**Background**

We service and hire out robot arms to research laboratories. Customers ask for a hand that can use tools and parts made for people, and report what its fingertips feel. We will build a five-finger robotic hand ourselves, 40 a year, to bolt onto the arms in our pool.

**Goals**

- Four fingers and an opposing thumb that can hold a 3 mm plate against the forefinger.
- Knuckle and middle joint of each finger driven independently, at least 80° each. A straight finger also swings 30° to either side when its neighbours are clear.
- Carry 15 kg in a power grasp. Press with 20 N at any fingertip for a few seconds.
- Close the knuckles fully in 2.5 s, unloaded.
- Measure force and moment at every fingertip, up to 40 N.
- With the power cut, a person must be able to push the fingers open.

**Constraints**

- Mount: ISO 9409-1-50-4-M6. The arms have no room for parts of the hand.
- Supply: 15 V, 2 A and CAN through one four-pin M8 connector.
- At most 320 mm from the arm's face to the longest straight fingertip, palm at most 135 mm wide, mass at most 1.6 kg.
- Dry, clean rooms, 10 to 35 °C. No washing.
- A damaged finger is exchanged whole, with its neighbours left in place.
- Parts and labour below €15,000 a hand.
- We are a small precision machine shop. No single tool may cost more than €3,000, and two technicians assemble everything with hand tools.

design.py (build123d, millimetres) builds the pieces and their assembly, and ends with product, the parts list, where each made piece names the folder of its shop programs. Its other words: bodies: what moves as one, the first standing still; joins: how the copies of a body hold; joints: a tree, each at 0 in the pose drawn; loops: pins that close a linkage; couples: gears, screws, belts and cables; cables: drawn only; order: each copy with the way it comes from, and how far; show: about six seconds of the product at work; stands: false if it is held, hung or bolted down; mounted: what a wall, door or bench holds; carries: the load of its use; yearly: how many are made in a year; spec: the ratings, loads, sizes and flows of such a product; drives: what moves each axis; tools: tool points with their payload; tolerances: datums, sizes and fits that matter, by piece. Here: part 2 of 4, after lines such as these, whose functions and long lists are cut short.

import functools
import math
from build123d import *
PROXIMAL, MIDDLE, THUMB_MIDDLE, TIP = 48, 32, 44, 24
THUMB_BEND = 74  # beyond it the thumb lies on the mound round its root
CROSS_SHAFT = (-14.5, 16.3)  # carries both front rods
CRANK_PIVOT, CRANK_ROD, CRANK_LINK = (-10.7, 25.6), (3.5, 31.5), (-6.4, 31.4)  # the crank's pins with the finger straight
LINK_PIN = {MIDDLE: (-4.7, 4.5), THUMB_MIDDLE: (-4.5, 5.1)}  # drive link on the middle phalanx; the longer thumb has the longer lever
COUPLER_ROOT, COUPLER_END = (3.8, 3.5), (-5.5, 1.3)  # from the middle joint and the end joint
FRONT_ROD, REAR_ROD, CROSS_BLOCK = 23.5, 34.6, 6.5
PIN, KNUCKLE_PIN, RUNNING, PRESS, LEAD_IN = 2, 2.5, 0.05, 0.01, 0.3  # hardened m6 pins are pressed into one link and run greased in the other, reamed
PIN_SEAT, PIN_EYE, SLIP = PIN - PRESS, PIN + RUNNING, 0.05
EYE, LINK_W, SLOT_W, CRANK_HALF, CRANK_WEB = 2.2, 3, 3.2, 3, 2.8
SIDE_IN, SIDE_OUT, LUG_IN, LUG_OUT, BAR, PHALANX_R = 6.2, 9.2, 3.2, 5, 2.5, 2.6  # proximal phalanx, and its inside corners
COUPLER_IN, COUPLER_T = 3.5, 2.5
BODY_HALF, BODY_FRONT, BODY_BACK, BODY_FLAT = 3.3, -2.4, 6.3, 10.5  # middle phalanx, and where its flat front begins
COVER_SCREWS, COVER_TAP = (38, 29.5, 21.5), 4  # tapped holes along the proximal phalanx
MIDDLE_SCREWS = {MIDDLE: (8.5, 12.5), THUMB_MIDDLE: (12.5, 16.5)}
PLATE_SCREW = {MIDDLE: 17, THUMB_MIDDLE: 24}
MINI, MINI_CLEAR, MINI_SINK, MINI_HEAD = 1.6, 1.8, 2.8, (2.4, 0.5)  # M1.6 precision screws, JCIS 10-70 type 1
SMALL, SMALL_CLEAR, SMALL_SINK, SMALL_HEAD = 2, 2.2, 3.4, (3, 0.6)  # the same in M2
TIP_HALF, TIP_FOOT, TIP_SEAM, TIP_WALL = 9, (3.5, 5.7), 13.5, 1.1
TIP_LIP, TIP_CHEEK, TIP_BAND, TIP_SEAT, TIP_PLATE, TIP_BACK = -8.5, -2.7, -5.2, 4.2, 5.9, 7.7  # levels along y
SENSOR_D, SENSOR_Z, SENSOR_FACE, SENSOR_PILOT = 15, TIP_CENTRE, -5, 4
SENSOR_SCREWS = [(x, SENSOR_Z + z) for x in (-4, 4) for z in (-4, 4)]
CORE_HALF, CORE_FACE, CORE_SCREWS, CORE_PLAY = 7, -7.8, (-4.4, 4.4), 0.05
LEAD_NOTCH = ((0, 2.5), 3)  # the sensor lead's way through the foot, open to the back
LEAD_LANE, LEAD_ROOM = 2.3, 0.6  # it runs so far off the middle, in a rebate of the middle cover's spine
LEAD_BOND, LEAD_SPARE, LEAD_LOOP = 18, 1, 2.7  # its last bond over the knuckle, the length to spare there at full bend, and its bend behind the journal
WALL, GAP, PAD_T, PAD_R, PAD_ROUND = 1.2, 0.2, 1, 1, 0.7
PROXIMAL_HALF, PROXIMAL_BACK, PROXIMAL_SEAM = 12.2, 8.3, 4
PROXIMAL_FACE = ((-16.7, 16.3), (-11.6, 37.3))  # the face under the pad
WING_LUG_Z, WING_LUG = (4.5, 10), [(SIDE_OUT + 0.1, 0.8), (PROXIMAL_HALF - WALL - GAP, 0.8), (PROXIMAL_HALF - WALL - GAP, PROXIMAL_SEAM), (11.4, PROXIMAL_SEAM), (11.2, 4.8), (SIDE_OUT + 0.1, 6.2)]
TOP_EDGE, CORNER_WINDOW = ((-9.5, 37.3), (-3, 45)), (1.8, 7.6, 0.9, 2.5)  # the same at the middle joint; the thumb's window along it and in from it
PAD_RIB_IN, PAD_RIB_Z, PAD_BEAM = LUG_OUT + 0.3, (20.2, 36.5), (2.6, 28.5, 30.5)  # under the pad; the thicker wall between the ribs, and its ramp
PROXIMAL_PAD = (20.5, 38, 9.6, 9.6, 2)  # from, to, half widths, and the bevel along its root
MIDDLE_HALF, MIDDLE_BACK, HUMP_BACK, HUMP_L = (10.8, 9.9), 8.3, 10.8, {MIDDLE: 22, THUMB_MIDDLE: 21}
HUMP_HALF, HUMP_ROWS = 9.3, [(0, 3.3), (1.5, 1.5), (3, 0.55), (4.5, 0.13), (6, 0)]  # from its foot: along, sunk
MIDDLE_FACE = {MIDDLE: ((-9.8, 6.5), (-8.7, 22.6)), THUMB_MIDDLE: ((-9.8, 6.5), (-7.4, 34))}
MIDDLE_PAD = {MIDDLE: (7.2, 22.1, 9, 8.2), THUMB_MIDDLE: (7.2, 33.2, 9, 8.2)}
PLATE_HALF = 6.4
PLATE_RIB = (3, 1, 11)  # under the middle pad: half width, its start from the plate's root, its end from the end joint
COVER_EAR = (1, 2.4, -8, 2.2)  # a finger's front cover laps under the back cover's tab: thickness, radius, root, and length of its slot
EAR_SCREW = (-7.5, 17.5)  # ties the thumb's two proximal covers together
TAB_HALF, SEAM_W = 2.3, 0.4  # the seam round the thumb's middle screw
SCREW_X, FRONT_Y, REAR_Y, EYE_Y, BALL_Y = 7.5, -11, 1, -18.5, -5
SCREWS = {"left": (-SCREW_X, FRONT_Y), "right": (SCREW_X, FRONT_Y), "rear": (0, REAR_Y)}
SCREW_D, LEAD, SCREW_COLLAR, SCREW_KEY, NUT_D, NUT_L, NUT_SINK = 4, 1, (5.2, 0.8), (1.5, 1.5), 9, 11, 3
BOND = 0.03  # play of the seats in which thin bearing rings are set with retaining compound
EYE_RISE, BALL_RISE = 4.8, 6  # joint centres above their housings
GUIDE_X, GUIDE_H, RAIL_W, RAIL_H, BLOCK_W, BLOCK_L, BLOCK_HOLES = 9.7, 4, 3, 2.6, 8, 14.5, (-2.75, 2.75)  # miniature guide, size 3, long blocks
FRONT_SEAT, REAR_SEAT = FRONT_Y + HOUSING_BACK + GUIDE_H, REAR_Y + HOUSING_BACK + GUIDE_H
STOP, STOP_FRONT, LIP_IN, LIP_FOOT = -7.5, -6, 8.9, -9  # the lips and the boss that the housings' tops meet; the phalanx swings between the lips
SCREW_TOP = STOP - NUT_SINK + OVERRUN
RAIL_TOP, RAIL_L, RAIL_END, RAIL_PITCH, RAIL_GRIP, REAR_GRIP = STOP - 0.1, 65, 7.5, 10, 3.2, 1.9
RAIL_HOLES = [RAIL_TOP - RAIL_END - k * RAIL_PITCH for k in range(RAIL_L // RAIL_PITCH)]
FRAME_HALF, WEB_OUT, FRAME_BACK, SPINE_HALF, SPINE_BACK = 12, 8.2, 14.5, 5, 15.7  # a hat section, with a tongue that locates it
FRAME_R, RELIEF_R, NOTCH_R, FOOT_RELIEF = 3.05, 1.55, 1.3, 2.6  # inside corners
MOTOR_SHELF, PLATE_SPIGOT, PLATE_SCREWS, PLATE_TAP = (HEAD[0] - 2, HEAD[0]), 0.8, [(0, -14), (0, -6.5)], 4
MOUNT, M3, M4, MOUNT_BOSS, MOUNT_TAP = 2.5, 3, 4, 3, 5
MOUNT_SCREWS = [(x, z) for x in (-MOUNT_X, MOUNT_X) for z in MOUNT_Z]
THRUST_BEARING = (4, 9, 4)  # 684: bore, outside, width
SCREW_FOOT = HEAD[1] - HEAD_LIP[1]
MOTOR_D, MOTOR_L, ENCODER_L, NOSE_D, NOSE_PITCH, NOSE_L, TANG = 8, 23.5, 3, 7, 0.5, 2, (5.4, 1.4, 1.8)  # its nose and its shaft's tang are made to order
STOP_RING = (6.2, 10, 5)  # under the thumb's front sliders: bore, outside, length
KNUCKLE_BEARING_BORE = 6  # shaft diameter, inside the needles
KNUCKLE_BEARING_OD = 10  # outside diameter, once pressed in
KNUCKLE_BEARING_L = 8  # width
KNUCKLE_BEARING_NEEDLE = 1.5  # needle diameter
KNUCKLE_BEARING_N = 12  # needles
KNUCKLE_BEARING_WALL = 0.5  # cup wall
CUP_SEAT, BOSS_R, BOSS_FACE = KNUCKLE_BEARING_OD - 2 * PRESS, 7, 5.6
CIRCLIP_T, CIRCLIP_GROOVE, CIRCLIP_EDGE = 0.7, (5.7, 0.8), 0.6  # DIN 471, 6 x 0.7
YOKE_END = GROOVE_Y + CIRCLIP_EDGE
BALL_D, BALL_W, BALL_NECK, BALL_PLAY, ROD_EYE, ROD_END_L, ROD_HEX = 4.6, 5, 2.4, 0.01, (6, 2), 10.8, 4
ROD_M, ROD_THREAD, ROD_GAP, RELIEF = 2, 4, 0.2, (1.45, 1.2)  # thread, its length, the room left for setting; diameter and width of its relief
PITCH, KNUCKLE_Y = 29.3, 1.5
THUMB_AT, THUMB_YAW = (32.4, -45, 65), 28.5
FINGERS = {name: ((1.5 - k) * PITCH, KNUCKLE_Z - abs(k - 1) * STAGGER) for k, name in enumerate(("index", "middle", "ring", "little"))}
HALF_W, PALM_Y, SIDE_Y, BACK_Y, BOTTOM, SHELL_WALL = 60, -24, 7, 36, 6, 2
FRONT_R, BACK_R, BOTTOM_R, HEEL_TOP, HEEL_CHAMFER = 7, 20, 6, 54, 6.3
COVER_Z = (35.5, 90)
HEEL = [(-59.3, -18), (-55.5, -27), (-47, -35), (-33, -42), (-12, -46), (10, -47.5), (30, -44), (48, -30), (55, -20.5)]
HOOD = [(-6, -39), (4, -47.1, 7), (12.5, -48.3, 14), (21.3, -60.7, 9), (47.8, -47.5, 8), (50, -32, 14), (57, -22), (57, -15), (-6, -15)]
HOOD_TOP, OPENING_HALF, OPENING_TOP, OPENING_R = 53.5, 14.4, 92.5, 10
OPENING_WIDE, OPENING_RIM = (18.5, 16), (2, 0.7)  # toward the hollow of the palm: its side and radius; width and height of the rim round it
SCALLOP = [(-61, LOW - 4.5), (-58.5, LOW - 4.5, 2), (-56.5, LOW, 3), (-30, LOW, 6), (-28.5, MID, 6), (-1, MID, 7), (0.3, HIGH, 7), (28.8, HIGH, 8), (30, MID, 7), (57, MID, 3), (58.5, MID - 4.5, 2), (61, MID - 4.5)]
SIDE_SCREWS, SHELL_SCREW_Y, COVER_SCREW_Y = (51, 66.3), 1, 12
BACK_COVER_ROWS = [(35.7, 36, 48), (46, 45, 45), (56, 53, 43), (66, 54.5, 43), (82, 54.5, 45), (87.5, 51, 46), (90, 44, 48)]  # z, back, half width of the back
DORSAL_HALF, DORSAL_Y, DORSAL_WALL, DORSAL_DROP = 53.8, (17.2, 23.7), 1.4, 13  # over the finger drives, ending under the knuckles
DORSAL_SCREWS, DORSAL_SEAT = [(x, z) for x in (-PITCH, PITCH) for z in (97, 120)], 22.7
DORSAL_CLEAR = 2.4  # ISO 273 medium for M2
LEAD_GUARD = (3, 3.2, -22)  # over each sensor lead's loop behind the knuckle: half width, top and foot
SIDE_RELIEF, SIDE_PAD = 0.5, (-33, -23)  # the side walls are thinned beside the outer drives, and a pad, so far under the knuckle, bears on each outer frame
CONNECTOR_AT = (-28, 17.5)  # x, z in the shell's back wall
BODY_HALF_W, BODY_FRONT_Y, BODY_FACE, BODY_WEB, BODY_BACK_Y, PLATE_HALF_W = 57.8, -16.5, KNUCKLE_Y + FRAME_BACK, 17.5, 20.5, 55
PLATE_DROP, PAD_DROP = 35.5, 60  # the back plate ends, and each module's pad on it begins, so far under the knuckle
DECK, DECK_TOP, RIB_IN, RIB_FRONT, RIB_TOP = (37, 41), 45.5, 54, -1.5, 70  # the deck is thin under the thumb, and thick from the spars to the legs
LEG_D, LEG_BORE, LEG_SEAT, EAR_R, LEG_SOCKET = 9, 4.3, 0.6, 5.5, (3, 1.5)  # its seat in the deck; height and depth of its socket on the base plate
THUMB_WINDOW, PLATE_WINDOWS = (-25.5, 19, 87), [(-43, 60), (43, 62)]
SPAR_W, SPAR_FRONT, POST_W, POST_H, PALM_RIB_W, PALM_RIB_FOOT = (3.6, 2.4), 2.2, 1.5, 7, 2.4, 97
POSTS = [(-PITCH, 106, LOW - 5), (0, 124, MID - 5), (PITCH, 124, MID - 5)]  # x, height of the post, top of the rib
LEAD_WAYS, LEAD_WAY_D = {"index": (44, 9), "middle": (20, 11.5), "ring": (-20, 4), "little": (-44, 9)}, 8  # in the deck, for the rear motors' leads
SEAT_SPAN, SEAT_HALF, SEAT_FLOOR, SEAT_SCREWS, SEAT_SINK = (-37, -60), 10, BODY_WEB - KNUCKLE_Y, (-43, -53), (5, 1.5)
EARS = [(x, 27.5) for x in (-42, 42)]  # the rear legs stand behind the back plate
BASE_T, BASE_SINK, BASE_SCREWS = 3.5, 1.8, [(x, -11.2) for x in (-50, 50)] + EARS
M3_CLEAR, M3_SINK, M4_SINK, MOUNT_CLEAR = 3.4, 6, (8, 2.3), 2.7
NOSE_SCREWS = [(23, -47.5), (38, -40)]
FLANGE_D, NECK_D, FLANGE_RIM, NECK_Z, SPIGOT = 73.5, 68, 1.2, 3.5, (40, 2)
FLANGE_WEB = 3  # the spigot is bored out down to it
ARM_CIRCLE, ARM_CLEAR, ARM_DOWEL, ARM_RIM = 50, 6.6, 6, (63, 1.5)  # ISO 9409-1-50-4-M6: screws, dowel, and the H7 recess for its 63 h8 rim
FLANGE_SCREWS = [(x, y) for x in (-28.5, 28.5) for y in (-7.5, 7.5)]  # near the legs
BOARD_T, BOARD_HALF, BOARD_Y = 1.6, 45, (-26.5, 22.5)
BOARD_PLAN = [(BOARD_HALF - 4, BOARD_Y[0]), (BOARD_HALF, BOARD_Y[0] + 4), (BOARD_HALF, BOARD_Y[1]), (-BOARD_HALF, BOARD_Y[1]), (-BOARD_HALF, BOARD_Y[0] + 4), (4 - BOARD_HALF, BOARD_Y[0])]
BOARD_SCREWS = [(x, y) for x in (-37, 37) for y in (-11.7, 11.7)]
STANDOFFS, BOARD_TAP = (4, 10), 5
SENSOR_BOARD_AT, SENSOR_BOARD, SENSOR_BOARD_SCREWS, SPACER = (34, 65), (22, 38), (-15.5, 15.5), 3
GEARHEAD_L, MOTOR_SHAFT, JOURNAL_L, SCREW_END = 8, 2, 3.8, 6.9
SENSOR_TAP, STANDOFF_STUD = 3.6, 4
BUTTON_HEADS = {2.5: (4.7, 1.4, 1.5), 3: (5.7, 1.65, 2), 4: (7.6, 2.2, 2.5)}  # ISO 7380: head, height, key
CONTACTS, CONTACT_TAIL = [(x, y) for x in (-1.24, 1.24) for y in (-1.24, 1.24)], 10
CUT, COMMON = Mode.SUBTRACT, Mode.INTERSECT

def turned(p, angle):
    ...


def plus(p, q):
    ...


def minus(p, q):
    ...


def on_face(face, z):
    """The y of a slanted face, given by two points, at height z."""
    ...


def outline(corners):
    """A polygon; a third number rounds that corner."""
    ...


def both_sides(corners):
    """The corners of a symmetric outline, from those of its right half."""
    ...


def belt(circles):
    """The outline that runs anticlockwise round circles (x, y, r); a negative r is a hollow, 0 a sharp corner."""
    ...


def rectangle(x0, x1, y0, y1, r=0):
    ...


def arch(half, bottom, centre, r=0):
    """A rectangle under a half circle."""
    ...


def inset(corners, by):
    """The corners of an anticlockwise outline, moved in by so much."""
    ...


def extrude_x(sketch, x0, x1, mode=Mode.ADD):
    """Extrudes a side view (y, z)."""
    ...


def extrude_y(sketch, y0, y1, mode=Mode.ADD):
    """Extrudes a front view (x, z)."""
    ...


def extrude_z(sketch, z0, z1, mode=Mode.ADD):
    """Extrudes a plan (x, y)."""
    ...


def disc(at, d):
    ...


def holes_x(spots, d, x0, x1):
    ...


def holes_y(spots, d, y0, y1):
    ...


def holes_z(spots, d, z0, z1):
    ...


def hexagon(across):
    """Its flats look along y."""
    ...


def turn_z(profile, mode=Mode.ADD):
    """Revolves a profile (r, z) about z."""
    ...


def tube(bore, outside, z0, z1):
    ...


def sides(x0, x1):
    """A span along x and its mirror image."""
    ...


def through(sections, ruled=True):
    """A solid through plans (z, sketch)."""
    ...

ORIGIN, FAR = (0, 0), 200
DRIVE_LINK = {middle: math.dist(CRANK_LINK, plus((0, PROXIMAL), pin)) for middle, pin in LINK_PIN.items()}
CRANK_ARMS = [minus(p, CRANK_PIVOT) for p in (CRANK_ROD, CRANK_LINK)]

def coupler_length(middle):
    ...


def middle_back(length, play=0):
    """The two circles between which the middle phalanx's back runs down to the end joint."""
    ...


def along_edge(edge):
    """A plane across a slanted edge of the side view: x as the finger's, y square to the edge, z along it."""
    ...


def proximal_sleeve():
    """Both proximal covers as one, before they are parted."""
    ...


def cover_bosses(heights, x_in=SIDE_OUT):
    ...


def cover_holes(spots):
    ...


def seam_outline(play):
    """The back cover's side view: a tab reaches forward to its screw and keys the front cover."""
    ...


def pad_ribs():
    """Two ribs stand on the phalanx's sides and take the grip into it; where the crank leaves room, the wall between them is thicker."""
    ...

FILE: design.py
def make_proximal_front_cover():
    """An ear on each rib takes the back cover's screw too, so that neither cover can swing."""
    z, (thick, r, root, slot) = COVER_SCREWS[2], COVER_EAR
    with BuildPart() as cover:
        add(proximal_sleeve())
        extrude_x(seam_outline(GAP), -FAR, FAR, CUT)
        pad_ribs()
        for x0, x1 in sides(SIDE_OUT, SIDE_OUT + thick):
            extrude_x(belt([(0, z, r), (root, z + 2 * r, 0), (root, PAD_RIB_Z[0], 0)]), x0, x1)
        extrude_x(rectangle(-MINI_CLEAR / 2, MINI_CLEAR / 2, z - slot / 2, z + slot / 2, MINI_CLEAR / 2), -FAR, FAR, CUT)
        cover_bosses(COVER_SCREWS[:1])
        cover_holes([(0, COVER_SCREWS[0])])
    return cover.part


def make_proximal_back_cover():
    with BuildPart() as cover:
        add(proximal_sleeve())
        extrude_x(seam_outline(0), -FAR, FAR, COMMON)
        cover_bosses(COVER_SCREWS[2:], SIDE_OUT + COVER_EAR[0])
        for s in (1, -1):  # lugs that rest on the phalanx and back the front cover's wings
            extrude_z(outline([(s * x, y) for x, y in WING_LUG]), *WING_LUG_Z)
        cover_holes([(0, COVER_SCREWS[2])])
    return cover.part


def thumb_seam(play):
    """On the thumb the back cover wraps the sides, and the seam runs behind the pad."""
    return outline([(on_face(PROXIMAL_FACE, z) + 3.2 + play, z) for z in (0, 50)] + [(-FAR, 50), (-FAR, 0)])


def make_thumb_front_cover():
    with BuildPart() as cover:
        add(proximal_sleeve())
        extrude_x(thumb_seam(0), -FAR, FAR, COMMON)
        pad_ribs()
        for x0, x1 in sides(SIDE_OUT, PROXIMAL_HALF - WALL):  # ears between the phalanx and the back cover
            extrude_x(outline([(-9.8, 15.3, 1), (-5, 15.3, 1), (2.3, 26, 1), (2.3, 32, 1), (on_face(PROXIMAL_FACE, 32) + 2.6, 32), (on_face(PROXIMAL_FACE, 20.2) + 2.6, 20.2), (-9.8, 20.2)]), x0, x1)
        for x0, x1 in sides(7, SIDE_OUT):
            extrude_x(disc(EAR_SCREW, 3.6), x0, x1)
        holes_x([(0, COVER_SCREWS[1])], MINI_CLEAR, -FAR, FAR)
        holes_x([EAR_SCREW], 1.3, -FAR, FAR)
    return cover.part


def make_thumb_back_cover():
    with BuildPart() as cover:
        add(proximal_sleeve())
        extrude_x(thumb_seam(GAP), -FAR, FAR, CUT)
        extrude_y(rectangle(WALL - PROXIMAL_HALF, PROXIMAL_HALF - WALL, 0, FAR), -FAR, 0, CUT)
        cover_bosses(COVER_SCREWS[:1])
        cover_holes([(0, COVER_SCREWS[0]), (0, COVER_SCREWS[1]), EAR_SCREW])
        tab = [rectangle(-half, FAR, COVER_SCREWS[1] - half, COVER_SCREWS[1] + half, half - 0.5) for half in (TAB_HALF + SEAM_W, TAB_HALF)]
        for x0, x1 in sides(PROXIMAL_HALF - SEAM_W, FAR):
            extrude_x(tab[0] - tab[1], x0, x1, CUT)
        start, end, near, far = CORNER_WINDOW
        extrude(along_edge(TOP_EDGE).offset(start) * rectangle(-FAR, FAR, near, far), end - start, mode=CUT)
    return cover.part


def middle_skin(length, wall=0):
    def section(z, half, back):
        front = on_face(MIDDLE_FACE[length], z)
        return z, outline(inset(both_sides([(half - 0.7, front, 1.4), (half, front + 2.2, 3), (half, 3.5, 4), (half - 4.2, back, 3)]), wall))
    return through([section(-5, MIDDLE_HALF[0], MIDDLE_BACK), section(8, MIDDLE_HALF[0], MIDDLE_BACK), section(length + 4, MIDDLE_HALF[1], MIDDLE_BACK)])


def hump_section(sunk):
    return outline(both_sides([(HUMP_HALF - sunk, 1), (HUMP_HALF - sunk, HUMP_BACK - sunk, 6 - sunk / 2)]))


def middle_cover(length):
    top, hump, channel = MIDDLE_FACE[length][1][1], length - HUMP_L[length], length - 12
    screws = [(0, z) for z in MIDDLE_SCREWS[length]]
    with BuildPart() as cover:
        add(middle_skin(length))
        add(through([(hump + z, hump_section(d)) for z, d in HUMP_ROWS], ruled=False))
        extrude_z(hump_section(0), hump + HUMP_ROWS[-1][0], length + 3)
        extrude_x(outline([(-12, 7), (-8.6, 5.8), (-3.2, -1.4, 3), (0, -4, 3), (3.6, -1.6, 3), (4.8, 1.5), (12, 1.5), (12, length - 0.8), (3, length + 1), (1.8, length + 2.8, 2), (-2.7, length + 2.8, 2.5), (-3, length - 2, 3), (-5, top + 1.2, 2), (-8, top), (-12, top)]), -FAR, FAR, COMMON)
        add(middle_skin(length, WALL - 0.1), mode=CUT)
        extrude_y(rectangle(-PLATE_HALF - 0.3, PLATE_HALF + 0.3, -FAR, FAR), -FAR, 0, CUT)
        for x0, x1 in sides(COUPLER_IN - 0.3, COUPLER_IN + COUPLER_T + 0.3):  # slots for the coupling links
            extrude_x(rectangle(0, MIDDLE_BACK + 0.4, -FAR, 14), x0, x1, CUT)
        for x0, x1 in sides(COUPLER_IN, SIDE_OUT + 0.3):
            extrude_x(rectangle(-FAR, FAR, -FAR, 5.8), x0, x1, CUT)
        extrude_z(rectangle(-3.6, 3.6, MIDDLE_BACK - 0.3, HUMP_BACK - 0.9), channel, FAR, CUT)  # channel in the hump
        extrude_z(rectangle(-3.6, 3.6, 0, HUMP_BACK - 1.5), channel - 1, channel + 3, CUT)
        spine = [(0.3 - COUPLER_IN, BODY_BACK), (LEAD_LANE - 1, BODY_BACK), (LEAD_LANE - 1, BODY_BACK + LEAD_ROOM), (COUPLER_IN - 0.3, BODY_BACK + LEAD_ROOM), (COUPLER_IN - 0.3, MIDDLE_BACK - 0.5), (0.3 - COUPLER_IN, MIDDLE_BACK - 0.5)]
        extrude_z(outline(spine), 1.5, screws[1][1] + 2)  # it lies on the phalanx, and keeps the sensor lead down
        rib = rectangle(3, MIDDLE_BACK - 0.5, screws[1][1] + 2, length - 8.5) - belt(middle_back(length, SLIP))
        extrude_x(rib, 0.3 - COUPLER_IN, 0)  # it runs on under the hump, and takes a knock there into the phalanx
        holes_y(screws, MINI_CLEAR, 0, FAR)
        holes_y(screws, MINI_SINK, MIDDLE_BACK - 0.5, FAR)
        holes_x([(HUMP_BACK - 2.6, length - 11)], 1.4, -FAR, FAR)
    return cover.part


def make_middle_cover():
    return middle_cover(MIDDLE)


def make_thumb_middle_cover():
    return middle_cover(THUMB_MIDDLE)


def pad_plate(length):
    """Closes the middle cover under the pad; a rib along its length takes the grip into the phalanx"""
    (y0, z0), (y1, z1) = MIDDLE_FACE[length]
    z, (half, start, short) = PLATE_SCREW[length], PLATE_RIB
    end = length - short
    with BuildPart() as plate:
        extrude_x(outline([(y0, z0), (y0 + WALL, z0), (y1 + WALL, z1), (y1, z1)]), -PLATE_HALF, PLATE_HALF)
        extrude_x(outline([(on_face(MIDDLE_FACE[length], at) + WALL / 2, at) for at in (end, z0 + start)] + [(BODY_FRONT, BODY_FLAT), (BODY_FRONT, end)]), -half, half)
        extrude_y(rectangle(-LINK_W / 2 - 0.4, LINK_W / 2 + 0.4, 0, z0 + 0.5), -FAR, FAR, CUT)  # for the drive link at full curl
        holes_y([(0, z)], MINI_CLEAR, -FAR, FAR)
        holes_y([(0, z)], MINI_SINK, -FAR, BODY_FRONT - 2)
    return plate.part


def make_pad_plate():
    return pad_plate(MIDDLE)


def make_thumb_pad_plate():
    return pad_plate(THUMB_MIDDLE)


def flat_pad(root, end, half_root, half_end, bevel=0):
    """Moulded, for its rounded edges; it lies on z = 0, with its length along y."""
    with BuildPart() as pad:
        extrude_z(outline(both_sides([(half_root, root, PAD_R), (half_end, end, PAD_R)])), 0, PAD_T)
        fillet(pad.faces().sort_by(Axis.Z)[-1].edges(), PAD_ROUND)
        if bevel:
            extrude_x(outline([(root - GAP, GAP), (root + bevel, PAD_T), (root - GAP, PAD_T)]), -FAR, FAR, CUT)
    return pad.part


def make_proximal_pad():
    return flat_pad(*PROXIMAL_PAD)


def make_middle_pad():
    return flat_pad(*MIDDLE_PAD[MIDDLE])


def make_thumb_pad():
    return flat_pad(*MIDDLE_PAD[THUMB_MIDDLE])


# ---------------------------------------------------------------- palm
def ease(t):
    t = min(max(t, 0), 1)
    return t * t * (3 - 2 * t)


def between(points, x):
    """The smooth run of a row of points (x, y), at x."""
    def straight(v):
        (x0, y0), (x1, y1) = next(((a, b) for a, b in zip(points, points[1:]) if v <= b[0]), points[-2:])
        return y0 + (y1 - y0) * (v - x0) / (x1 - x0)
    return sum(straight(x + d) for d in (-4, -2, 0, 2, 4)) / 5


def palm_height(x, z):
    """How far the palm stands out of its flat: the ridge over the thumb's drives, the mound round its root, the ramp to the heel."""
    ridge = between([(-70, 0), (-48, 0), (-20, 9), (4, 17), (14, 21), (41, 7.5), (53, 0), (70, 0)], x)
    crest = between([(-70, 102), (-45, 98), (-22, 86), (5, 79), (70, 79)], x)
    ridge *= 1 - ease((z - crest) / (111 - crest))
    mound = min(between([(-70, 21), (14, 21), (41, 7.5), (53, 0), (70, 0)], x), 19) * (1 - min(max(math.hypot(x - 27, max(z - 77, 0)) - 14, 0) / 33, 1)) ** 2
    height = (ridge ** 4 + mound ** 4) ** 0.25
    heel = max(PALM_Y - between(HEEL, x) - height, 1)
    ramp = max(HEEL_TOP + between([(-70, 14), (-15, 15), (12, 8), (70, 6)], x) - z, 0) / between([(-70, 14), (-15, 15), (12, 8), (70, 6)], x)
    return height + (heel + 0.2) * ramp ** 2 - 0.2 - max(abs(x) - 52, 0) ** 2 / 9 * (1 - ease(ramp))


@functools.cache
def palm_front(wall):
    """All that lies in front of the palm's surface, or of the inside of its wall."""
    sections = []
    for z in range(48, 130, 3):
        points = []
        for x in range(-62, 63, 4):
            slope = math.hypot(palm_height(x + 1, z) - palm_height(x - 1, z), palm_height(x, z + 1) - palm_height(x, z - 1)) / 2
            points.append(Vector(x, PALM_Y - palm_height(x, z) + wall * min(math.hypot(1, slope), 2.2), z))
        a, b = Vector(points[0].X, -FAR, z), Vector(points[-1].X, -FAR, z)
        sections.append(Wire([Edge.make_spline(points, parameters=list(range(len(points)))), Edge.make_line(points[-1], b), Edge.make_line(b, a), Edge.make_line(a, points[0])]))
    return Solid.make_loft(sections)


def heel_plan(by):
    edge = Edge.make_spline([Vector(*p) for p in HEEL])
    points = [edge.position_at(k / 20) + Vector(-edge.tangent_at(k / 20).Y, edge.tangent_at(k / 20).X) * by for k in range(21)]
    a, b = Vector(points[0].X, PALM_Y + 12), Vector(points[-1].X, PALM_Y + 12)
    return Face(Wire([Edge.make_spline(points, parameters=list(range(21))), Edge.make_line(points[-1], b), Edge.make_line(b, a), Edge.make_line(a, points[0])]))


PALM_PLAN = both_sides([(HALF_W, PALM_Y, FRONT_R), (HALF_W, BACK_Y, BACK_R)])


def palm_body(wall):
    """The palm as one solid, or with a wall the room in it."""
    floor = BOTTOM + wall
    with BuildPart() as box:
        extrude_z(outline(inset(PALM_PLAN, wall)), floor, 175)
        fillet(box.faces().sort_by(Axis.Z)[0].edges(), BOTTOM_R - wall)
    with BuildPart() as hood:
        extrude_z(outline(inset(HOOD, wall)), floor, HOOD_TOP - wall)
        fillet([e for e in hood.faces().sort_by(Axis.Z)[0].edges() if e.center().Y < -25], BOTTOM_R - wall)
    with BuildPart() as body:
        add(through([(floor, heel_plan(HEEL_CHAMFER + wall * 0.4)), (floor + HEEL_CHAMFER - wall * 0.6, heel_plan(wall)), (126, heel_plan(wall))]))
        add(palm_front(wall), mode=CUT)
        add(box.part)
        add(hood.part)
    return body.part


THUMB = Location(Plane(THUMB_AT, x_dir=(*turned((-1, 0), THUMB_YAW), 0), z_dir=(*turned((0, -1), THUMB_YAW), 0)))
BASE_PLAN = [(-55.5, -16.5, 3), (-43, -26, 8), (-30, -34.5, 20), (12, -41, 4), (22, -53.5, 4), (42, -43.5, 4), (44.5, -28, 6), (55.5, -16.5, 3), (55.5, 33, 15), (-55.5, 33, 15)]


def thumb_plan(x, z):
    """Where a point of the thumb module's back lies in the hand's plan."""
    p = (THUMB * Pos(x, 0, z)).position
    return (p.X, p.Y)


FINGER_SCREWS = [plus(knuckle, spot) for knuckle in FINGERS.values() for spot in MOUNT_SCREWS]
THUMB_SCREWS, SEAT_SPOTS = [thumb_plan(*spot) for spot in MOUNT_SCREWS], [thumb_plan(0, z) for z in SEAT_SCREWS]
SENSOR_BOARD_POSTS = [plus(SENSOR_BOARD_AT, (0, z)) for z in SENSOR_BOARD_SCREWS]


def thumb_opening(wider=0):
    """The way out for the thumb, along its axis."""
    top, sill = THUMB_AT[2] - OPENING_TOP - wider, THUMB_AT[2] - HOOD_TOP - 0.1 + wider
    side, hollow = -OPENING_HALF - wider, OPENING_WIDE[0] + wider
    opening = outline([(hollow, top, OPENING_WIDE[1] + wider), (hollow, sill, 6 + wider), (side, sill, 2 + wider), (side, top, OPENING_R + wider)])
    return Solid.extrude(opening.moved(THUMB * Pos(0, 0, -22)), Plane(THUMB).z_dir * 24)

def make_palm_shell():
    with BuildPart() as room:
        add(palm_body(SHELL_WALL))
        for s, (x, z) in ((1, FINGERS["index"]), (-1, FINGERS["little"])):
            inside, post = HALF_W - SHELL_WALL, KNUCKLE_Y + FRONT_SEAT
            extrude_z(outline([(s * (inside - 6), PALM_Y + SHELL_WALL + 0.3), (s * (inside + SIDE_RELIEF), PALM_Y + SHELL_WALL + 0.3, 4.8), (s * (inside + SIDE_RELIEF), FAR), (s * (inside - 6), FAR)]), z + RAIL_TOP - RAIL_L - 1, FAR)
            extrude_z(rectangle(x + s * (FRAME_HALF + GAP), s * HALF_W, post, post + RAIL_GRIP), z + SIDE_PAD[0], z + SIDE_PAD[1], CUT)
        for x, z, top in POSTS:
            rib = [(-FAR, PALM_RIB_FOOT), (BODY_FRONT_Y - GAP, PALM_RIB_FOOT), (BODY_FRONT_Y - GAP, z + POST_H), (PALM_Y + SHELL_WALL - 0.5, top), (-FAR, top)]
            extrude_x(outline(rib), x - PALM_RIB_W / 2, x + PALM_RIB_W / 2, CUT)
    with BuildPart() as rim:
        add(thumb_opening(OPENING_RIM[0]))
        add(palm_front(0).moved(Location(Plane(THUMB).z_dir * OPENING_RIM[1])), mode=CUT)
    with BuildPart() as shell:
        add(palm_body(0))
        add(rim.part)
        add(room.part, mode=CUT)
        extrude_y(outline([*SCALLOP, (SCALLOP[-1][0], FAR), (SCALLOP[0][0], FAR)]), -FAR, FAR, CUT)
        extrude_x(rectangle(SIDE_Y, FAR, COVER_Z[0], FAR), -FAR, FAR, CUT)
        add(thumb_opening(), mode=CUT)
        landing = [(on_face(PROXIMAL_FACE, z) - PAD_T - GAP, z) for z in (15, 40)] + [(0, 40), (0, 15)]  # the rim is flattened where the thumb's pad comes down
        extrude((Plane.YZ * outline([turned(p, THUMB_BEND + 1) for p in landing])).moved(THUMB), PROXIMAL_HALF + 0.5, both=True, mode=CUT)
        notch = both_sides([(FRAME_HALF + 0.5, -22, 0), (FRAME_HALF + 0.5, STOP + 0.8, 1), (WEB_OUT, STOP + 2.8, 2), (WEB_OUT, BOSS_R + 0.4, WEB_OUT - 0.1)])
        extrude_z(outline([(*thumb_plan(x, z), r) for x, z, r in notch]), THUMB_AT[2] - YOKE_END, HOOD_TOP + 1, CUT)
        extrude_z(outline(inset(BASE_PLAN, -2 * GAP)), 0, BOTTOM + BASE_T, CUT)
        for spot in NOSE_SCREWS:  # bosses with inserts for the base plate
            extrude_z(belt([(*spot, 3.2), (*plus(spot, turned((0, -8), THUMB_YAW)), 2)]), BOTTOM + BASE_T, BOTTOM + BASE_T + 7)
        holes_z(NOSE_SCREWS, 4, BOTTOM, BOTTOM + BASE_T + 7)
        side_screw_seats(SHELL_SCREW_Y)
        holes_y([CONNECTOR_AT], 10.2, 0, FAR)
    return shell.part


def side_screw_seats(y):
    spots = [(y, z) for z in SIDE_SCREWS]
    for x0, x1 in sides(BODY_HALF_W, HALF_W - 1):
        for spot in spots:
            extrude_x(disc(spot, 7), x0, x1)
    holes_x(spots, SMALL_CLEAR, -FAR, FAR)
    for x0, x1 in sides(HALF_W - 0.8, FAR):
        holes_x(spots, SMALL_SINK, x0, x1)


def back_cover_body(wall):
    def section(back, half):
        return outline(inset(both_sides([(HALF_W, 0), (HALF_W, 19.5, 8), (half + 3, back, 12)]), wall))
    rows = [(z - wall * ease((z - 80) / 10) - wall * (z < 40), back - wall * 0.3 * (z < 50), half) for z, back, half in BACK_COVER_ROWS]
    return through([(z, section(back, half)) for z, back, half in rows], ruled=False)


def make_back_cover():
    with BuildPart() as cover:
        add(back_cover_body(0))
        add(back_cover_body(SHELL_WALL), mode=CUT)
        extrude_x(rectangle(-FAR, SIDE_Y + GAP, 0, FAR), -FAR, FAR, CUT)
        extrude_z(outline(both_sides([(BODY_HALF_W + GAP, 0), (BODY_HALF_W + GAP, BODY_FACE + 1), (PLATE_HALF_W + 1, BODY_BACK_Y + 1.5)])), 80, FAR, CUT)
        for spot in EARS:  # room for the body frame's ears
            extrude_z(arch(EAR_R + 2 * GAP, -2 * EAR_R, 0).moved(Location(spot)), 0, DECK_TOP, CUT)
        side_screw_seats(COVER_SCREW_Y)
    return cover.part


def stepped(half, bottom, drop, corner=4):
    """A front view whose top follows the knuckles, so far under them; each step stands out over its spar."""
    tops = [(x, z - drop) for x, z in FINGERS.values()]
    steps = [(half, bottom), (half, tops[0][1], corner)]
    for (x0, z0), (x1, z1) in zip(tops, tops[1:]):
        x = (x0 + x1) / 2 + math.copysign(SPAR_W[0] / 2, z1 - z0)
        steps += [(x, z0, corner if z0 > z1 else 5.5), (x, z1, corner if z1 > z0 else 5.5)]
    return steps + [(-half, tops[-1][1], corner), (-half, bottom)]


def make_dorsal_cover():
    """A shallow tray on the body frame that closes the back of the hand"""
    edge, (half, top, foot) = stepped(DORSAL_HALF, COVER_Z[0], DORSAL_DROP, 7), LEAD_GUARD
    front, back = KNUCKLE_Y + YOKE_END + 2 * GAP, KNUCKLE_Y + YOKE_END + LEAD_LOOP + 2

    def guard(wall):
        shut = [(front, top), (front, -BOSS_R - 1, 2), (DORSAL_Y[1] - 3, -DORSAL_DROP), (DORSAL_Y[1] - 3, foot)]
        return outline([(DORSAL_Y[1] - 1.5 * wall, foot), (back - wall, -10 + wall / 2, 3), (back - wall, top - wall, 4 - wall), *([(0, top - wall), (0, foot)] if wall else shut)])

    with BuildPart() as cover:
        extrude_y(outline(edge), *DORSAL_Y)
        fillet(cover.faces().sort_by(Axis.Y)[-1].edges(), 2.5)
        for x, z in FINGERS.values():
            extrude_x(guard(0).moved(Location((0, z))), x - half, x + half)
        for x, z in FINGERS.values():
            extrude_x(guard(WALL).moved(Location((0, z))), x - half + WALL, x + half - WALL, CUT)
        extrude_y(outline(inset(edge, DORSAL_WALL + 0.5)), 0, DORSAL_Y[1] - DORSAL_WALL, CUT)
        extrude_y(outline(stepped(HALF_W, 0, PLATE_DROP - GAP)), 0, BODY_BACK_Y, CUT)
        extrude_z(rectangle(-FAR, FAR, 0, FAR), 0, COVER_Z[1] + GAP, CUT)
        for spot in DORSAL_SCREWS:
            extrude_y(disc(spot, 7), BODY_BACK_Y, DORSAL_SEAT)
        holes_y(DORSAL_SCREWS, DORSAL_CLEAR, 0, FAR)
        holes_y(DORSAL_SCREWS, SMALL_SINK, DORSAL_SEAT, FAR)
    return cover.part


def make_body_frame():
    """Back plate for the four fingers, and deck for the thumb, the boards and the legs; it slides into the shell from the back"""
    (left, right, top), (outer, centre), r = THUMB_WINDOW, (w / 2 for w in SPAR_W), 5.5
    bays = {"index": (PITCH + outer, FAR), "middle": (centre, PITCH - outer), "ring": (outer - PITCH, -centre), "little": (-PITCH - outer, -FAR)}
    with BuildPart() as frame:
        extrude_y(outline(stepped(PLATE_HALF_W, DECK[0], PLATE_DROP, 0)), SPAR_FRONT, BODY_BACK_Y)
        extrude_y(rectangle(-BODY_HALF_W, BODY_HALF_W, DECK[0], RIB_TOP), RIB_FRONT, BODY_FACE)
        extrude_y(rectangle(-BODY_HALF_W, BODY_HALF_W, DECK[0], DECK_TOP), BODY_FRONT_Y, BODY_FACE)
        for x, y in EARS:
            extrude_z(arch(EAR_R, BODY_BACK_Y, y).moved(Location((x, 0))), DECK[0], DECK_TOP)
        extrude_y(outline(both_sides([(RIB_IN, DECK_TOP, r), (RIB_IN, FAR)])), -FAR, SPAR_FRONT, CUT)
        # bays between the spars; in each, a grooved pad locates a module
        extrude_y(rectangle(outer - PITCH, PITCH - outer, DECK[1], top, FRAME_R), -FAR, BODY_WEB, CUT)
        for name, (x, z) in FINGERS.items():
            (x0, x1), pad = bays[name], z - PAD_DROP
            rib = math.copysign(RIB_IN, x)
            foot = [(x0, DECK_TOP, r), (rib, DECK_TOP, r), (rib, RIB_TOP), (x1, RIB_TOP)] if abs(x) > PITCH else [(x0, top - r), (x1, top - r)]
            extrude_y(outline([*foot, (x1, pad, FRAME_R), (x0, pad, FRAME_R)]), -FAR, BODY_WEB, CUT)
            extrude_y(rectangle(x0, x1, pad - r, FAR), -FAR, BODY_FACE, CUT)
            extrude_y(rectangle(x - SPINE_HALF - 0.03, x + SPINE_HALF + 0.03, pad - r, FAR), -FAR, BODY_WEB, CUT)
        for x, z, _ in POSTS:  # thinner between the guide blocks
            extrude_y(rectangle(x - POST_W / 2, x + POST_W / 2, z - POST_H / 2, z + POST_H / 2), BODY_FRONT_Y, SPAR_FRONT)
        extrude_y(rectangle(left, right, DECK[1], top, 6.5), 0, FAR, CUT)
        for x, z in PLATE_WINDOWS:
            extrude_y(rectangle(x - 6, x + 6, z - 9, z + 9, r), BODY_FACE, FAR, CUT)
        holes_z(LEAD_WAYS.values(), LEAD_WAY_D, 0, DECK_TOP + 1)
        holes_y(FINGER_SCREWS, MOUNT_CLEAR, BODY_FACE, FAR)
        holes_y(FINGER_SCREWS, SEAT_SINK[0], BODY_BACK_Y - SEAT_SINK[1], FAR)
        holes_y(SENSOR_BOARD_POSTS, MOUNT, BODY_WEB, FAR)
        holes_y(DORSAL_SCREWS, SMALL, BODY_BACK_Y - PLATE_TAP, FAR)
        holes_z(THUMB_SCREWS + SEAT_SPOTS, MOUNT_CLEAR, 0, DECK[1])
        holes_z(THUMB_SCREWS + SEAT_SPOTS, SEAT_SINK[0], 0, DECK[0] + SEAT_SINK[1])
        holes_z(BOARD_SCREWS, MOUNT, 0, DECK[0] + BOARD_TAP)
        holes_z(BASE_SCREWS, M4, 0, DECK_TOP + 1)
        holes_z(BASE_SCREWS, LEG_D + 2 * SLIP, 0, DECK[0] + LEG_SEAT)
        for x0, x1 in sides(RIB_IN - 1, FAR):
            holes_x([(y, z) for y in (SHELL_SCREW_Y, COVER_SCREW_Y) for z in SIDE_SCREWS], SMALL, x0, x1)
    return frame.part


LEG_FOOT = BOTTOM + BASE_T + LEG_SOCKET[0] - LEG_SOCKET[1]
LEG_L = DECK[0] + LEG_SEAT - LEG_FOOT


def make_leg():
    """A tube between the base plate and the deck; a steel bolt through it keeps both its ends shut"""
    r, bore = LEG_D / 2, LEG_BORE / 2
    with BuildPart() as leg:
        turn_z([(bore, 0), (r - GAP, 0), (r, GAP), (r, LEG_L - GAP), (r - GAP, LEG_L), (bore, LEG_L)])
    return leg.part


def make_thumb_seat():
    """In the thumb module's frame"""
    deck = THUMB_AT[2] - DECK[1]
    with BuildPart() as seat:
        extrude_y(rectangle(-SEAT_HALF, SEAT_HALF, SEAT_SPAN[1], SEAT_SPAN[0], 2), FRAME_BACK, deck)
        extrude_y(rectangle(-SPINE_HALF - 0.03, SPINE_HALF + 0.03, -FAR, FAR), 0, SEAT_FLOOR, CUT)
        holes_y(MOUNT_SCREWS, MOUNT_CLEAR, 0, FAR)
        holes_y([(0, z) for z in SEAT_SCREWS], MOUNT, 0, FAR)
    return seat.part


ARM_SCREWS = [turned((ARM_CIRCLE / 2, 0), a) for a in (45, 135, 225, 315)]
ARM_PIN = (0, ARM_CIRCLE / 2)


def make_base_plate():
    """With the flange it is bolted to the arm first, by four M6 x 16 from above. The hand is then set on it and held from below by four M4 through the legs and two M3, outside the arm's wrist."""
    top = BOTTOM + BASE_T
    with BuildPart() as base:
        extrude_z(outline(BASE_PLAN), BOTTOM, top)
        for spot in BASE_SCREWS:
            extrude_z(disc(spot, 2 * EAR_R - GAP), top, top + LEG_SOCKET[0])
        holes_z([ORIGIN], SPIGOT[0], 0, FAR)
        holes_z(ARM_SCREWS, ARM_CLEAR, 0, FAR)
        holes_z([*NOSE_SCREWS, *FLANGE_SCREWS], M3_CLEAR, 0, FAR)
        holes_z(NOSE_SCREWS, M3_SINK, 0, BOTTOM + BASE_SINK)
        holes_z(BASE_SCREWS, LEG_BORE, 0, FAR)
        holes_z(BASE_SCREWS, M4_SINK[0], 0, BOTTOM + M4_SINK[1])
        holes_z(BASE_SCREWS, LEG_D + BOND, LEG_FOOT, FAR)
        holes_z(FLANGE_SCREWS, M3_SINK, top - BASE_SINK, FAR)
    return base.part


def make_wrist_flange():
    """The tool's side of ISO 9409-1-50-4-M6: a recess that centres it on the arm's 63 rim, a 6 H7 hole for the dowel, and four ways for M6 screws."""
    rim, deep = ARM_RIM[0] / 2, ARM_RIM[1]
    with BuildPart() as flange:
        turn_z([(0, deep), (rim, deep), (rim, LEAD_IN), (rim + LEAD_IN, 0), (FLANGE_D / 2 - 0.5, 0), (FLANGE_D / 2, 0.5), (FLANGE_D / 2, FLANGE_RIM), (NECK_D / 2, NECK_Z), (NECK_D / 2, BOTTOM),
                (SPIGOT[0] / 2 - 0.02, BOTTOM), (SPIGOT[0] / 2 - 0.02, BOTTOM + SPIGOT[1] - 0.5), (SPIGOT[0] / 2 - 0.52, BOTTOM + SPIGOT[1]), (SPIGOT[0] / 2 - 2, BOTTOM + SPIGOT[1]), (SPIGOT[0] / 2 - 2, FLANGE_WEB), (0, FLANGE_WEB)])
        holes_z(ARM_SCREWS, ARM_CLEAR, 0, FAR)
        holes_z([ARM_PIN], ARM_DOWEL, 0, FAR)
        holes_z(FLANGE_SCREWS, M3, 0, FAR)
    return flange.part


def stack_board():
    with BuildPart() as board:
        extrude_z(outline(BOARD_PLAN), 0, BOARD_T)
        holes_z(BOARD_SCREWS, MOUNT_CLEAR, 0, BOARD_T)
    return board.part


def make_driver_board():
    return stack_board()


def make_main_board():
    return stack_board()


def make_sensor_board():
    w, h = SENSOR_BOARD
    with BuildPart() as board:
        extrude_z(rectangle(-w / 2, w / 2, -h / 2, h / 2), 0, BOARD_T)
        holes_z([(0, y) for y in SENSOR_BOARD_SCREWS], MOUNT_CLEAR, 0, BOARD_T)
    return board.part


# ---------------------------------------------------------------- bought parts
def make_gearmotor_case():
    """Gearhead, motor and encoder; origin on the gearhead's face."""
    r, end = MOTOR_D / 2, -MOTOR_L - ENCODER_L
    with BuildPart() as case:
        turn_z([(MOTOR_SHAFT / 2 + 0.03, NOSE_L), (NOSE_D / 2, NOSE_L), (NOSE_D / 2, 0), (r, 0), (r, -GEARHEAD_L), (r - 0.3, -GEARHEAD_L - 0.3), (r, -GEARHEAD_L - 0.6), (r, -MOTOR_L), (r - 0.3, -MOTOR_L), (r - 0.3, end),
                (0, end), (0, -3.1), (MOTOR_SHAFT / 2 + 0.03, -3.1)])
    return case.part


def make_gearmotor_shaft():
    wide, thick, high = TANG
    foot = NOSE_L + 0.3
    with BuildPart() as shaft:
        extrude_z(disc(ORIGIN, MOTOR_SHAFT), -3, foot + high / 2)
        extrude_x(outline(both_sides([(thick / 2, foot), (thick / 2, foot + high - LEAD_IN), (thick / 2 - LEAD_IN, foot + high)])), -wide / 2, wide / 2)
    return shaft.part


def make_ball_screw():
    """Origin at the collar that stands on the thrust bearing."""
    r, journal, top, (collar, high) = SCREW_D / 2, THRUST_BEARING[0] / 2, SCREW_TOP - SCREW_FOOT, SCREW_COLLAR
    with BuildPart() as screw:
        turn_z([(0, -SCREW_END), (M3 / 2, -SCREW_END), (M3 / 2, -JOURNAL_L), (journal - LEAD_IN, -JOURNAL_L), (journal, LEAD_IN - JOURNAL_L), (journal, 0),
                (collar / 2, 0), (collar / 2, high), (r, high), (r, top - LEAD_IN), (r - LEAD_IN, top), (0, top)])
        extrude_z(hexagon(SCREW_KEY[0]), top - SCREW_KEY[1], top, CUT)  # for tightening it into the coupling; it leaves the track whole
    return screw.part


def make_ball_nut():
    bore, r = SCREW_D / 2 + 0.03, NUT_D / 2
    with BuildPart() as nut:
        turn_z([(bore, 0), (r, 0), (r, 0.5 - NUT_L), (r - 0.5, -NUT_L), (bore, -NUT_L)])
    return nut.part


def make_thrust_bearing_outer():
    r, width, inside, edge = THRUST_BEARING[1] / 2, THRUST_BEARING[2], 2.85, 0.2
    with BuildPart() as ring:
        turn_z([(inside, 0), (r - edge, 0), (r, edge), (r, width - edge), (r - edge, width), (inside, width)])
    return ring.part


def make_thrust_bearing_inner():
    r, width, outside, edge = THRUST_BEARING[0] / 2, THRUST_BEARING[2], 2.8, 0.2
    with BuildPart() as ring:
        turn_z([(r + edge, 0), (outside, 0), (outside, width), (r + edge, width), (r, width - edge), (r, edge)])
    return ring.part


def make_knuckle_bearing_cup():
    with BuildPart() as cup:
        Cylinder(KNUCKLE_BEARING_OD / 2, KNUCKLE_BEARING_L)
        fillet(cup.edges().filter_by(GeomType.CIRCLE), 0.8 * KNUCKLE_BEARING_WALL)  # drawn and rolled over
        Cylinder(KNUCKLE_BEARING_OD / 2 - KNUCKLE_BEARING_WALL, KNUCKLE_BEARING_L - 2 * KNUCKLE_BEARING_WALL, mode=Mode.SUBTRACT)
        Cylinder(KNUCKLE_BEARING_BORE / 2 + 0.2 * KNUCKLE_BEARING_NEEDLE, KNUCKLE_BEARING_L, mode=Mode.SUBTRACT)  # the lips keep the cage in
    return Pos(0, 0, KNUCKLE_BEARING_L / 2) * cup.part


def make_knuckle_bearing_needles():
    middle, room = (KNUCKLE_BEARING_BORE + KNUCKLE_BEARING_NEEDLE) / 2, KNUCKLE_BEARING_L - 2 * KNUCKLE_BEARING_WALL
    with BuildPart() as needles:
        Cylinder(middle + 0.25 * KNUCKLE_BEARING_NEEDLE, room - 0.2)  # the cage
        Cylinder(middle - 0.2 * KNUCKLE_BEARING_NEEDLE, room, mode=Mode.SUBTRACT)
        with PolarLocations(middle, KNUCKLE_BEARING_N):
            Cylinder(KNUCKLE_BEARING_NEEDLE / 2 - 0.01, room - 0.4 * KNUCKLE_BEARING_NEEDLE - 0.6)
    return Pos(0, 0, KNUCKLE_BEARING_L / 2) * needles.part


def make_circlip():
    inner, back, lug, wide, gap, hole = CIRCLIP_GROOVE[0] / 2, 1.3, 2.7, 2.4, 1.5, 1.2
    with BuildPart() as ring:
        extrude_z(disc((0, 0.2 * back), 2 * inner + 1.6 * back), 0, CIRCLIP_T)
        extrude_z(rectangle(-gap / 2 - wide, gap / 2 + wide, -FAR, -0.6 * inner), 0, CIRCLIP_T)
        extrude_z(disc(ORIGIN, 2 * (inner + lug)), 0, CIRCLIP_T, COMMON)
        holes_z([ORIGIN], 2 * inner, 0, CIRCLIP_T)
        extrude_z(rectangle(-gap / 2, gap / 2, -FAR, 0), 0, CIRCLIP_T, CUT)
        holes_z([(s * (gap + wide) / 2, -3.9) for s in (1, -1)], hole, 0, CIRCLIP_T)
    return ring.part


def rail_section(play):
    """On its seat at y = 0, with a ball track in each side."""
    half, track = RAIL_W / 2 + play, 0.8 - RAIL_H
    return outline(both_sides([(half, -RAIL_H - play), (half, track - 0.4), (half - 0.4, track), (half, track + 0.4), (half, 0)]))


def make_guide_rail():
    with BuildPart() as rail:
        extrude_z(rail_section(0), RAIL_TOP - RAIL_L, RAIL_TOP)
        holes_y([(0, z) for z in RAIL_HOLES], MINI, -FAR, FAR)
    return rail.part


def make_guide_block():
    with BuildPart() as block:
        extrude_z(rectangle(-BLOCK_W / 2, BLOCK_W / 2, -GUIDE_H, -1), -BLOCK_L / 2, BLOCK_L / 2)
        extrude_z(rail_section(0.03), -FAR, FAR, CUT)
        holes_y([(0, z) for z in BLOCK_HOLES], SMALL, -FAR, FAR)
    return block.part


def make_rod_end():
    """Origin at the ball's centre, shank along z."""
    (eye, thick), corner = ROD_EYE, ROD_HEX / math.sqrt(3)
    with BuildPart() as end:
        turn_z([(0, 2.5), (thick / 2 - SLIP, 2.5), (thick / 2 - SLIP, 3.6), (corner + 0.1, 6.4), (corner + 0.1, ROD_END_L), (0, ROD_END_L)])
        extrude_z(hexagon(ROD_HEX), 0, FAR, COMMON)
        extrude_x(disc(ORIGIN, eye), -thick / 2, thick / 2)
        Sphere((BALL_D + BALL_PLAY) / 2, rotation=(0, 90, 0), mode=CUT)
        holes_z([ORIGIN], ROD_M, ROD_END_L - ROD_THREAD - 0.7, FAR)
    return end.part


def make_rod_end_ball():
    """Its necks fill the fork and leave the eye room to tilt."""
    with BuildPart() as ball:
        Sphere(BALL_D / 2, rotation=(0, 90, 0))
        extrude_x(disc(ORIGIN, BALL_NECK), -BALL_W / 2, BALL_W / 2)
        holes_x([ORIGIN], PIN + BALL_PLAY, -FAR, FAR)
    return ball.part


TURNBUCKLE_HEX = FRONT_ROD / 2 - ROD_END_L - ROD_GAP  # half its length


def make_turnbuckle():
    """Right-hand below and left-hand above: with both eyes on the pins of a jig it sets the rod's length, and is locked there."""
    with BuildPart() as turnbuckle:
        extrude_z(disc(ORIGIN, ROD_M), -TURNBUCKLE_HEX - ROD_THREAD, TURNBUCKLE_HEX + ROD_THREAD)
        extrude_z(hexagon(ROD_HEX), -TURNBUCKLE_HEX, TURNBUCKLE_HEX)
    return turnbuckle.part


def make_stop_ring():
    return tube(*STOP_RING[:2], -STOP_RING[2], 0)


def make_tip_sensor():
    """In the fingertip's frame; the pad's side is the measuring plate."""
    middle = (0, SENSOR_Z)
    with BuildPart() as sensor:
        extrude_y(disc(middle, SENSOR_D), SENSOR_FACE + 2.4, TIP_SEAT)
        extrude_y(disc(middle, SENSOR_D - 1.4), SENSOR_FACE + 2, SENSOR_FACE + 2.4)
        extrude_y(disc(middle, SENSOR_D), SENSOR_FACE, SENSOR_FACE + 2)
        holes_y(SENSOR_SCREWS, MINI, TIP_SEAT - SENSOR_TAP, FAR)
        holes_y([(x, SENSOR_Z) for x in CORE_SCREWS], MINI, -FAR, SENSOR_FACE + SENSOR_TAP)
        holes_y([middle], SENSOR_PILOT, -FAR, SENSOR_FACE + 1.3)
    return sensor.part


def make_lead_bush():
    return tube(2, LEAD_NOTCH[1] - BOND, *TIP_FOOT)


def make_deck_bush():
    return tube(LEAD_WAY_D - 2, LEAD_WAY_D - BOND, *DECK)


def screw(d, length, head, height, key, domed=False):
    """Origin under the head."""
    top = [(head / 2, 0.3), (head * 0.42, height * 0.7), (head * 0.3, height)] if domed else [(head / 2, height)]
    with BuildPart() as part:
        turn_z([(0, -length), (d / 2, -length), (d / 2, 0), (head / 2, 0), *top, (0, height)])
        extrude_z(hexagon(key), height - 0.4 * d, height, CUT)
    return part.part


def make_mini_screw(length):
    return screw(MINI, length, *MINI_HEAD, 0.9)


def make_small_screw(length):
    return screw(SMALL, length, *SMALL_HEAD, 1.3)


def make_button_screw(d, length):
    return screw(d, length, *BUTTON_HEADS[d], domed=True)


def make_dowel(d, length):
    with BuildPart() as pin:
        extrude_z(disc(ORIGIN, d), 0, length)
        chamfer(pin.edges().filter_by(GeomType.CIRCLE), LEAD_IN)
    return pin.part


def make_insert():
    return tube(3, 4, -4, 0)


def make_spacer():
    return tube(2.7, 5, 0, SPACER)


def standoff_tap(length):
    return min(5, length - 0.8)


def make_standoff(length):
    with BuildPart() as standoff:
        extrude_z(hexagon(5), 0, length)
        extrude_z(disc(ORIGIN, MOUNT), -STANDOFF_STUD, 0)
        holes_z([ORIGIN], MOUNT, length - standoff_tap(length), length)
    return standoff.part


# M8 A-coded panel socket, IEC 61076-2-104; its flange's seat is z = 0
def make_connector_shell():
    with BuildPart() as shell:
        turn_z([(4, -7), (5, -7), (5, -2), (6.5, -2), (6.5, 0), (5, 0), (5, 7.6), (4.6, 8), (4, 8)])
    return shell.part


def make_connector_insert():
    with BuildPart() as insert:
        turn_z([(0, -7), (4, -7), (4, 1), (2.7, 1), (2.7, 7.5), (0, 7.5)])
        extrude_z(rectangle(-0.45, 0.45, 2.35, 3), 1, FAR, CUT)
        holes_z(CONTACTS, 1.4, -FAR, FAR)
    return insert.part


def make_connector_contacts():
    with BuildPart() as contacts:
        for spot in CONTACTS:
            extrude_z(disc(spot, 1.4), -CONTACT_TAIL, 7.2)
        holes_z(CONTACTS, 1.04, 0.2, FAR)
        holes_z(CONTACTS, 1.04, -FAR, -7.8)
    return contacts.part


def make_connector_nut():
    with BuildPart() as nut:
        extrude_z(hexagon(12), SHELL_WALL, SHELL_WALL + 2.5)
        holes_z([ORIGIN], 10.08, 0, FAR)
    return nut.part


# ---------------------------------------------------------------- where every copy stands
X, Y, Z = Vector(1, 0, 0), Vector(0, 1, 0), Vector(0, 0, 1)
FRONT_SIDES, CLEAR_OF_KNUCKLE, CLEAR_OF_HEAD = (("left", -1), ("right", 1)), -20, -30
PLACES, BODIES = {}, {"palm": []}
JOINS, JOINTS, LOOPS, COUPLES, DRIVES, TOOLS, CABLES = [], [], [], [], [], [], []


def heading(p):
    return math.degrees(math.atan2(p[1], p[0]))


def meet(a, ra, b, rb):
    """The pin that lies ra from a and rb from b, to the right of the way from a to b."""
    d = math.dist(a, b)
    along = (ra * ra - rb * rb + d * d) / (2 * d)
    return plus(a, turned((along, -math.sqrt(ra * ra - along * along)), heading(minus(b, a))))


def link(at, angle=0):
    return Location((0, *at), (angle, 0, 0))


def toward(a, b):
    return link(a, heading(minus(b, a)) - 90)


def under(pin, y, rod):
    """The lower end of a rod that hangs from a pin onto a slider's line."""
    return (y, pin[1] - math.sqrt(rod ** 2 - (pin[0] - y) ** 2))

def linkage(bend, curl, length):
    """Each link's place in the digit's frame, and the angle of the coupled end joint."""
    middle_pin = plus((0, PROXIMAL), turned(LINK_PIN[length], curl))
    crank_pin = meet(CRANK_PIVOT, math.hypot(*CRANK_ARMS[1]), middle_pin, DRIVE_LINK[length])
    crank = heading(minus(crank_pin, CRANK_PIVOT)) - heading(CRANK_ARMS[1])
    end_joint = turned((0, length), curl)
    tip_pin = meet(end_joint, math.hypot(*COUPLER_END), COUPLER_ROOT, coupler_length(length))
    end = (heading(minus(tip_pin, end_joint)) - heading(COUPLER_END) - curl + 180) % 360 - 180
    shaft, rod_pin = turned(CROSS_SHAFT, bend), turned(plus(CRANK_PIVOT, turned(CRANK_ARMS[0], crank)), bend)
    eye, ball = under(shaft, EYE_Y, FRONT_ROD), under(rod_pin, BALL_Y, REAR_ROD)
    proximal = link(ORIGIN, bend)
    middle = proximal * link((0, PROXIMAL), curl)
    at = {"yoke": Location(), "proximal": proximal, "middle": middle, "tip": middle * link((0, length), end), "crank": proximal * link(CRANK_PIVOT, crank), "drive link": proximal * toward(crank_pin, middle_pin),
          "coupling links": proximal * Pos(0, 0, PROXIMAL) * toward(COUPLER_ROOT, tip_pin), "push rod": toward(ball, rod_pin), "cross block": toward(ball, rod_pin) * Pos(0, 0, REAR_ROD),
          "rear slider": Pos(*SCREWS["rear"], ball[1] - BALL_RISE)}
    for side in ("left", "right"):
        at[f"{side} slider"] = Pos(*SCREWS[side], eye[1] - EYE_RISE)
        at[f"{side} rod"] = Pos(SCREWS[side][0], 0, 0) * toward(eye, shaft)
    for side, spot in SCREWS.items():
        at[f"{side} screw"] = Pos(*spot, 0)
    return at, end


def aim(at, direction):
    """A place whose z points that way."""
    return Location(Plane(Vector(at), z_dir=direction))


def point(place, *at):
    return [round(v, 4) for v in (place * Pos(*at)).position]


def way(place, direction):
    return [round(v, 6) for v in (place * Pos(direction)).position - place.position]


def copy(piece, place, body="palm"):
    PLACES.setdefault(piece, []).append(place)
    name = f"{piece}-{len(PLACES[piece])}"
    BODIES.setdefault(body, []).append(name)
    return name


def put(copies, place, direction, travel):
    return {"put": copies if isinstance(copies, list) else [copies], "from": way(place, direction), "travel": travel}
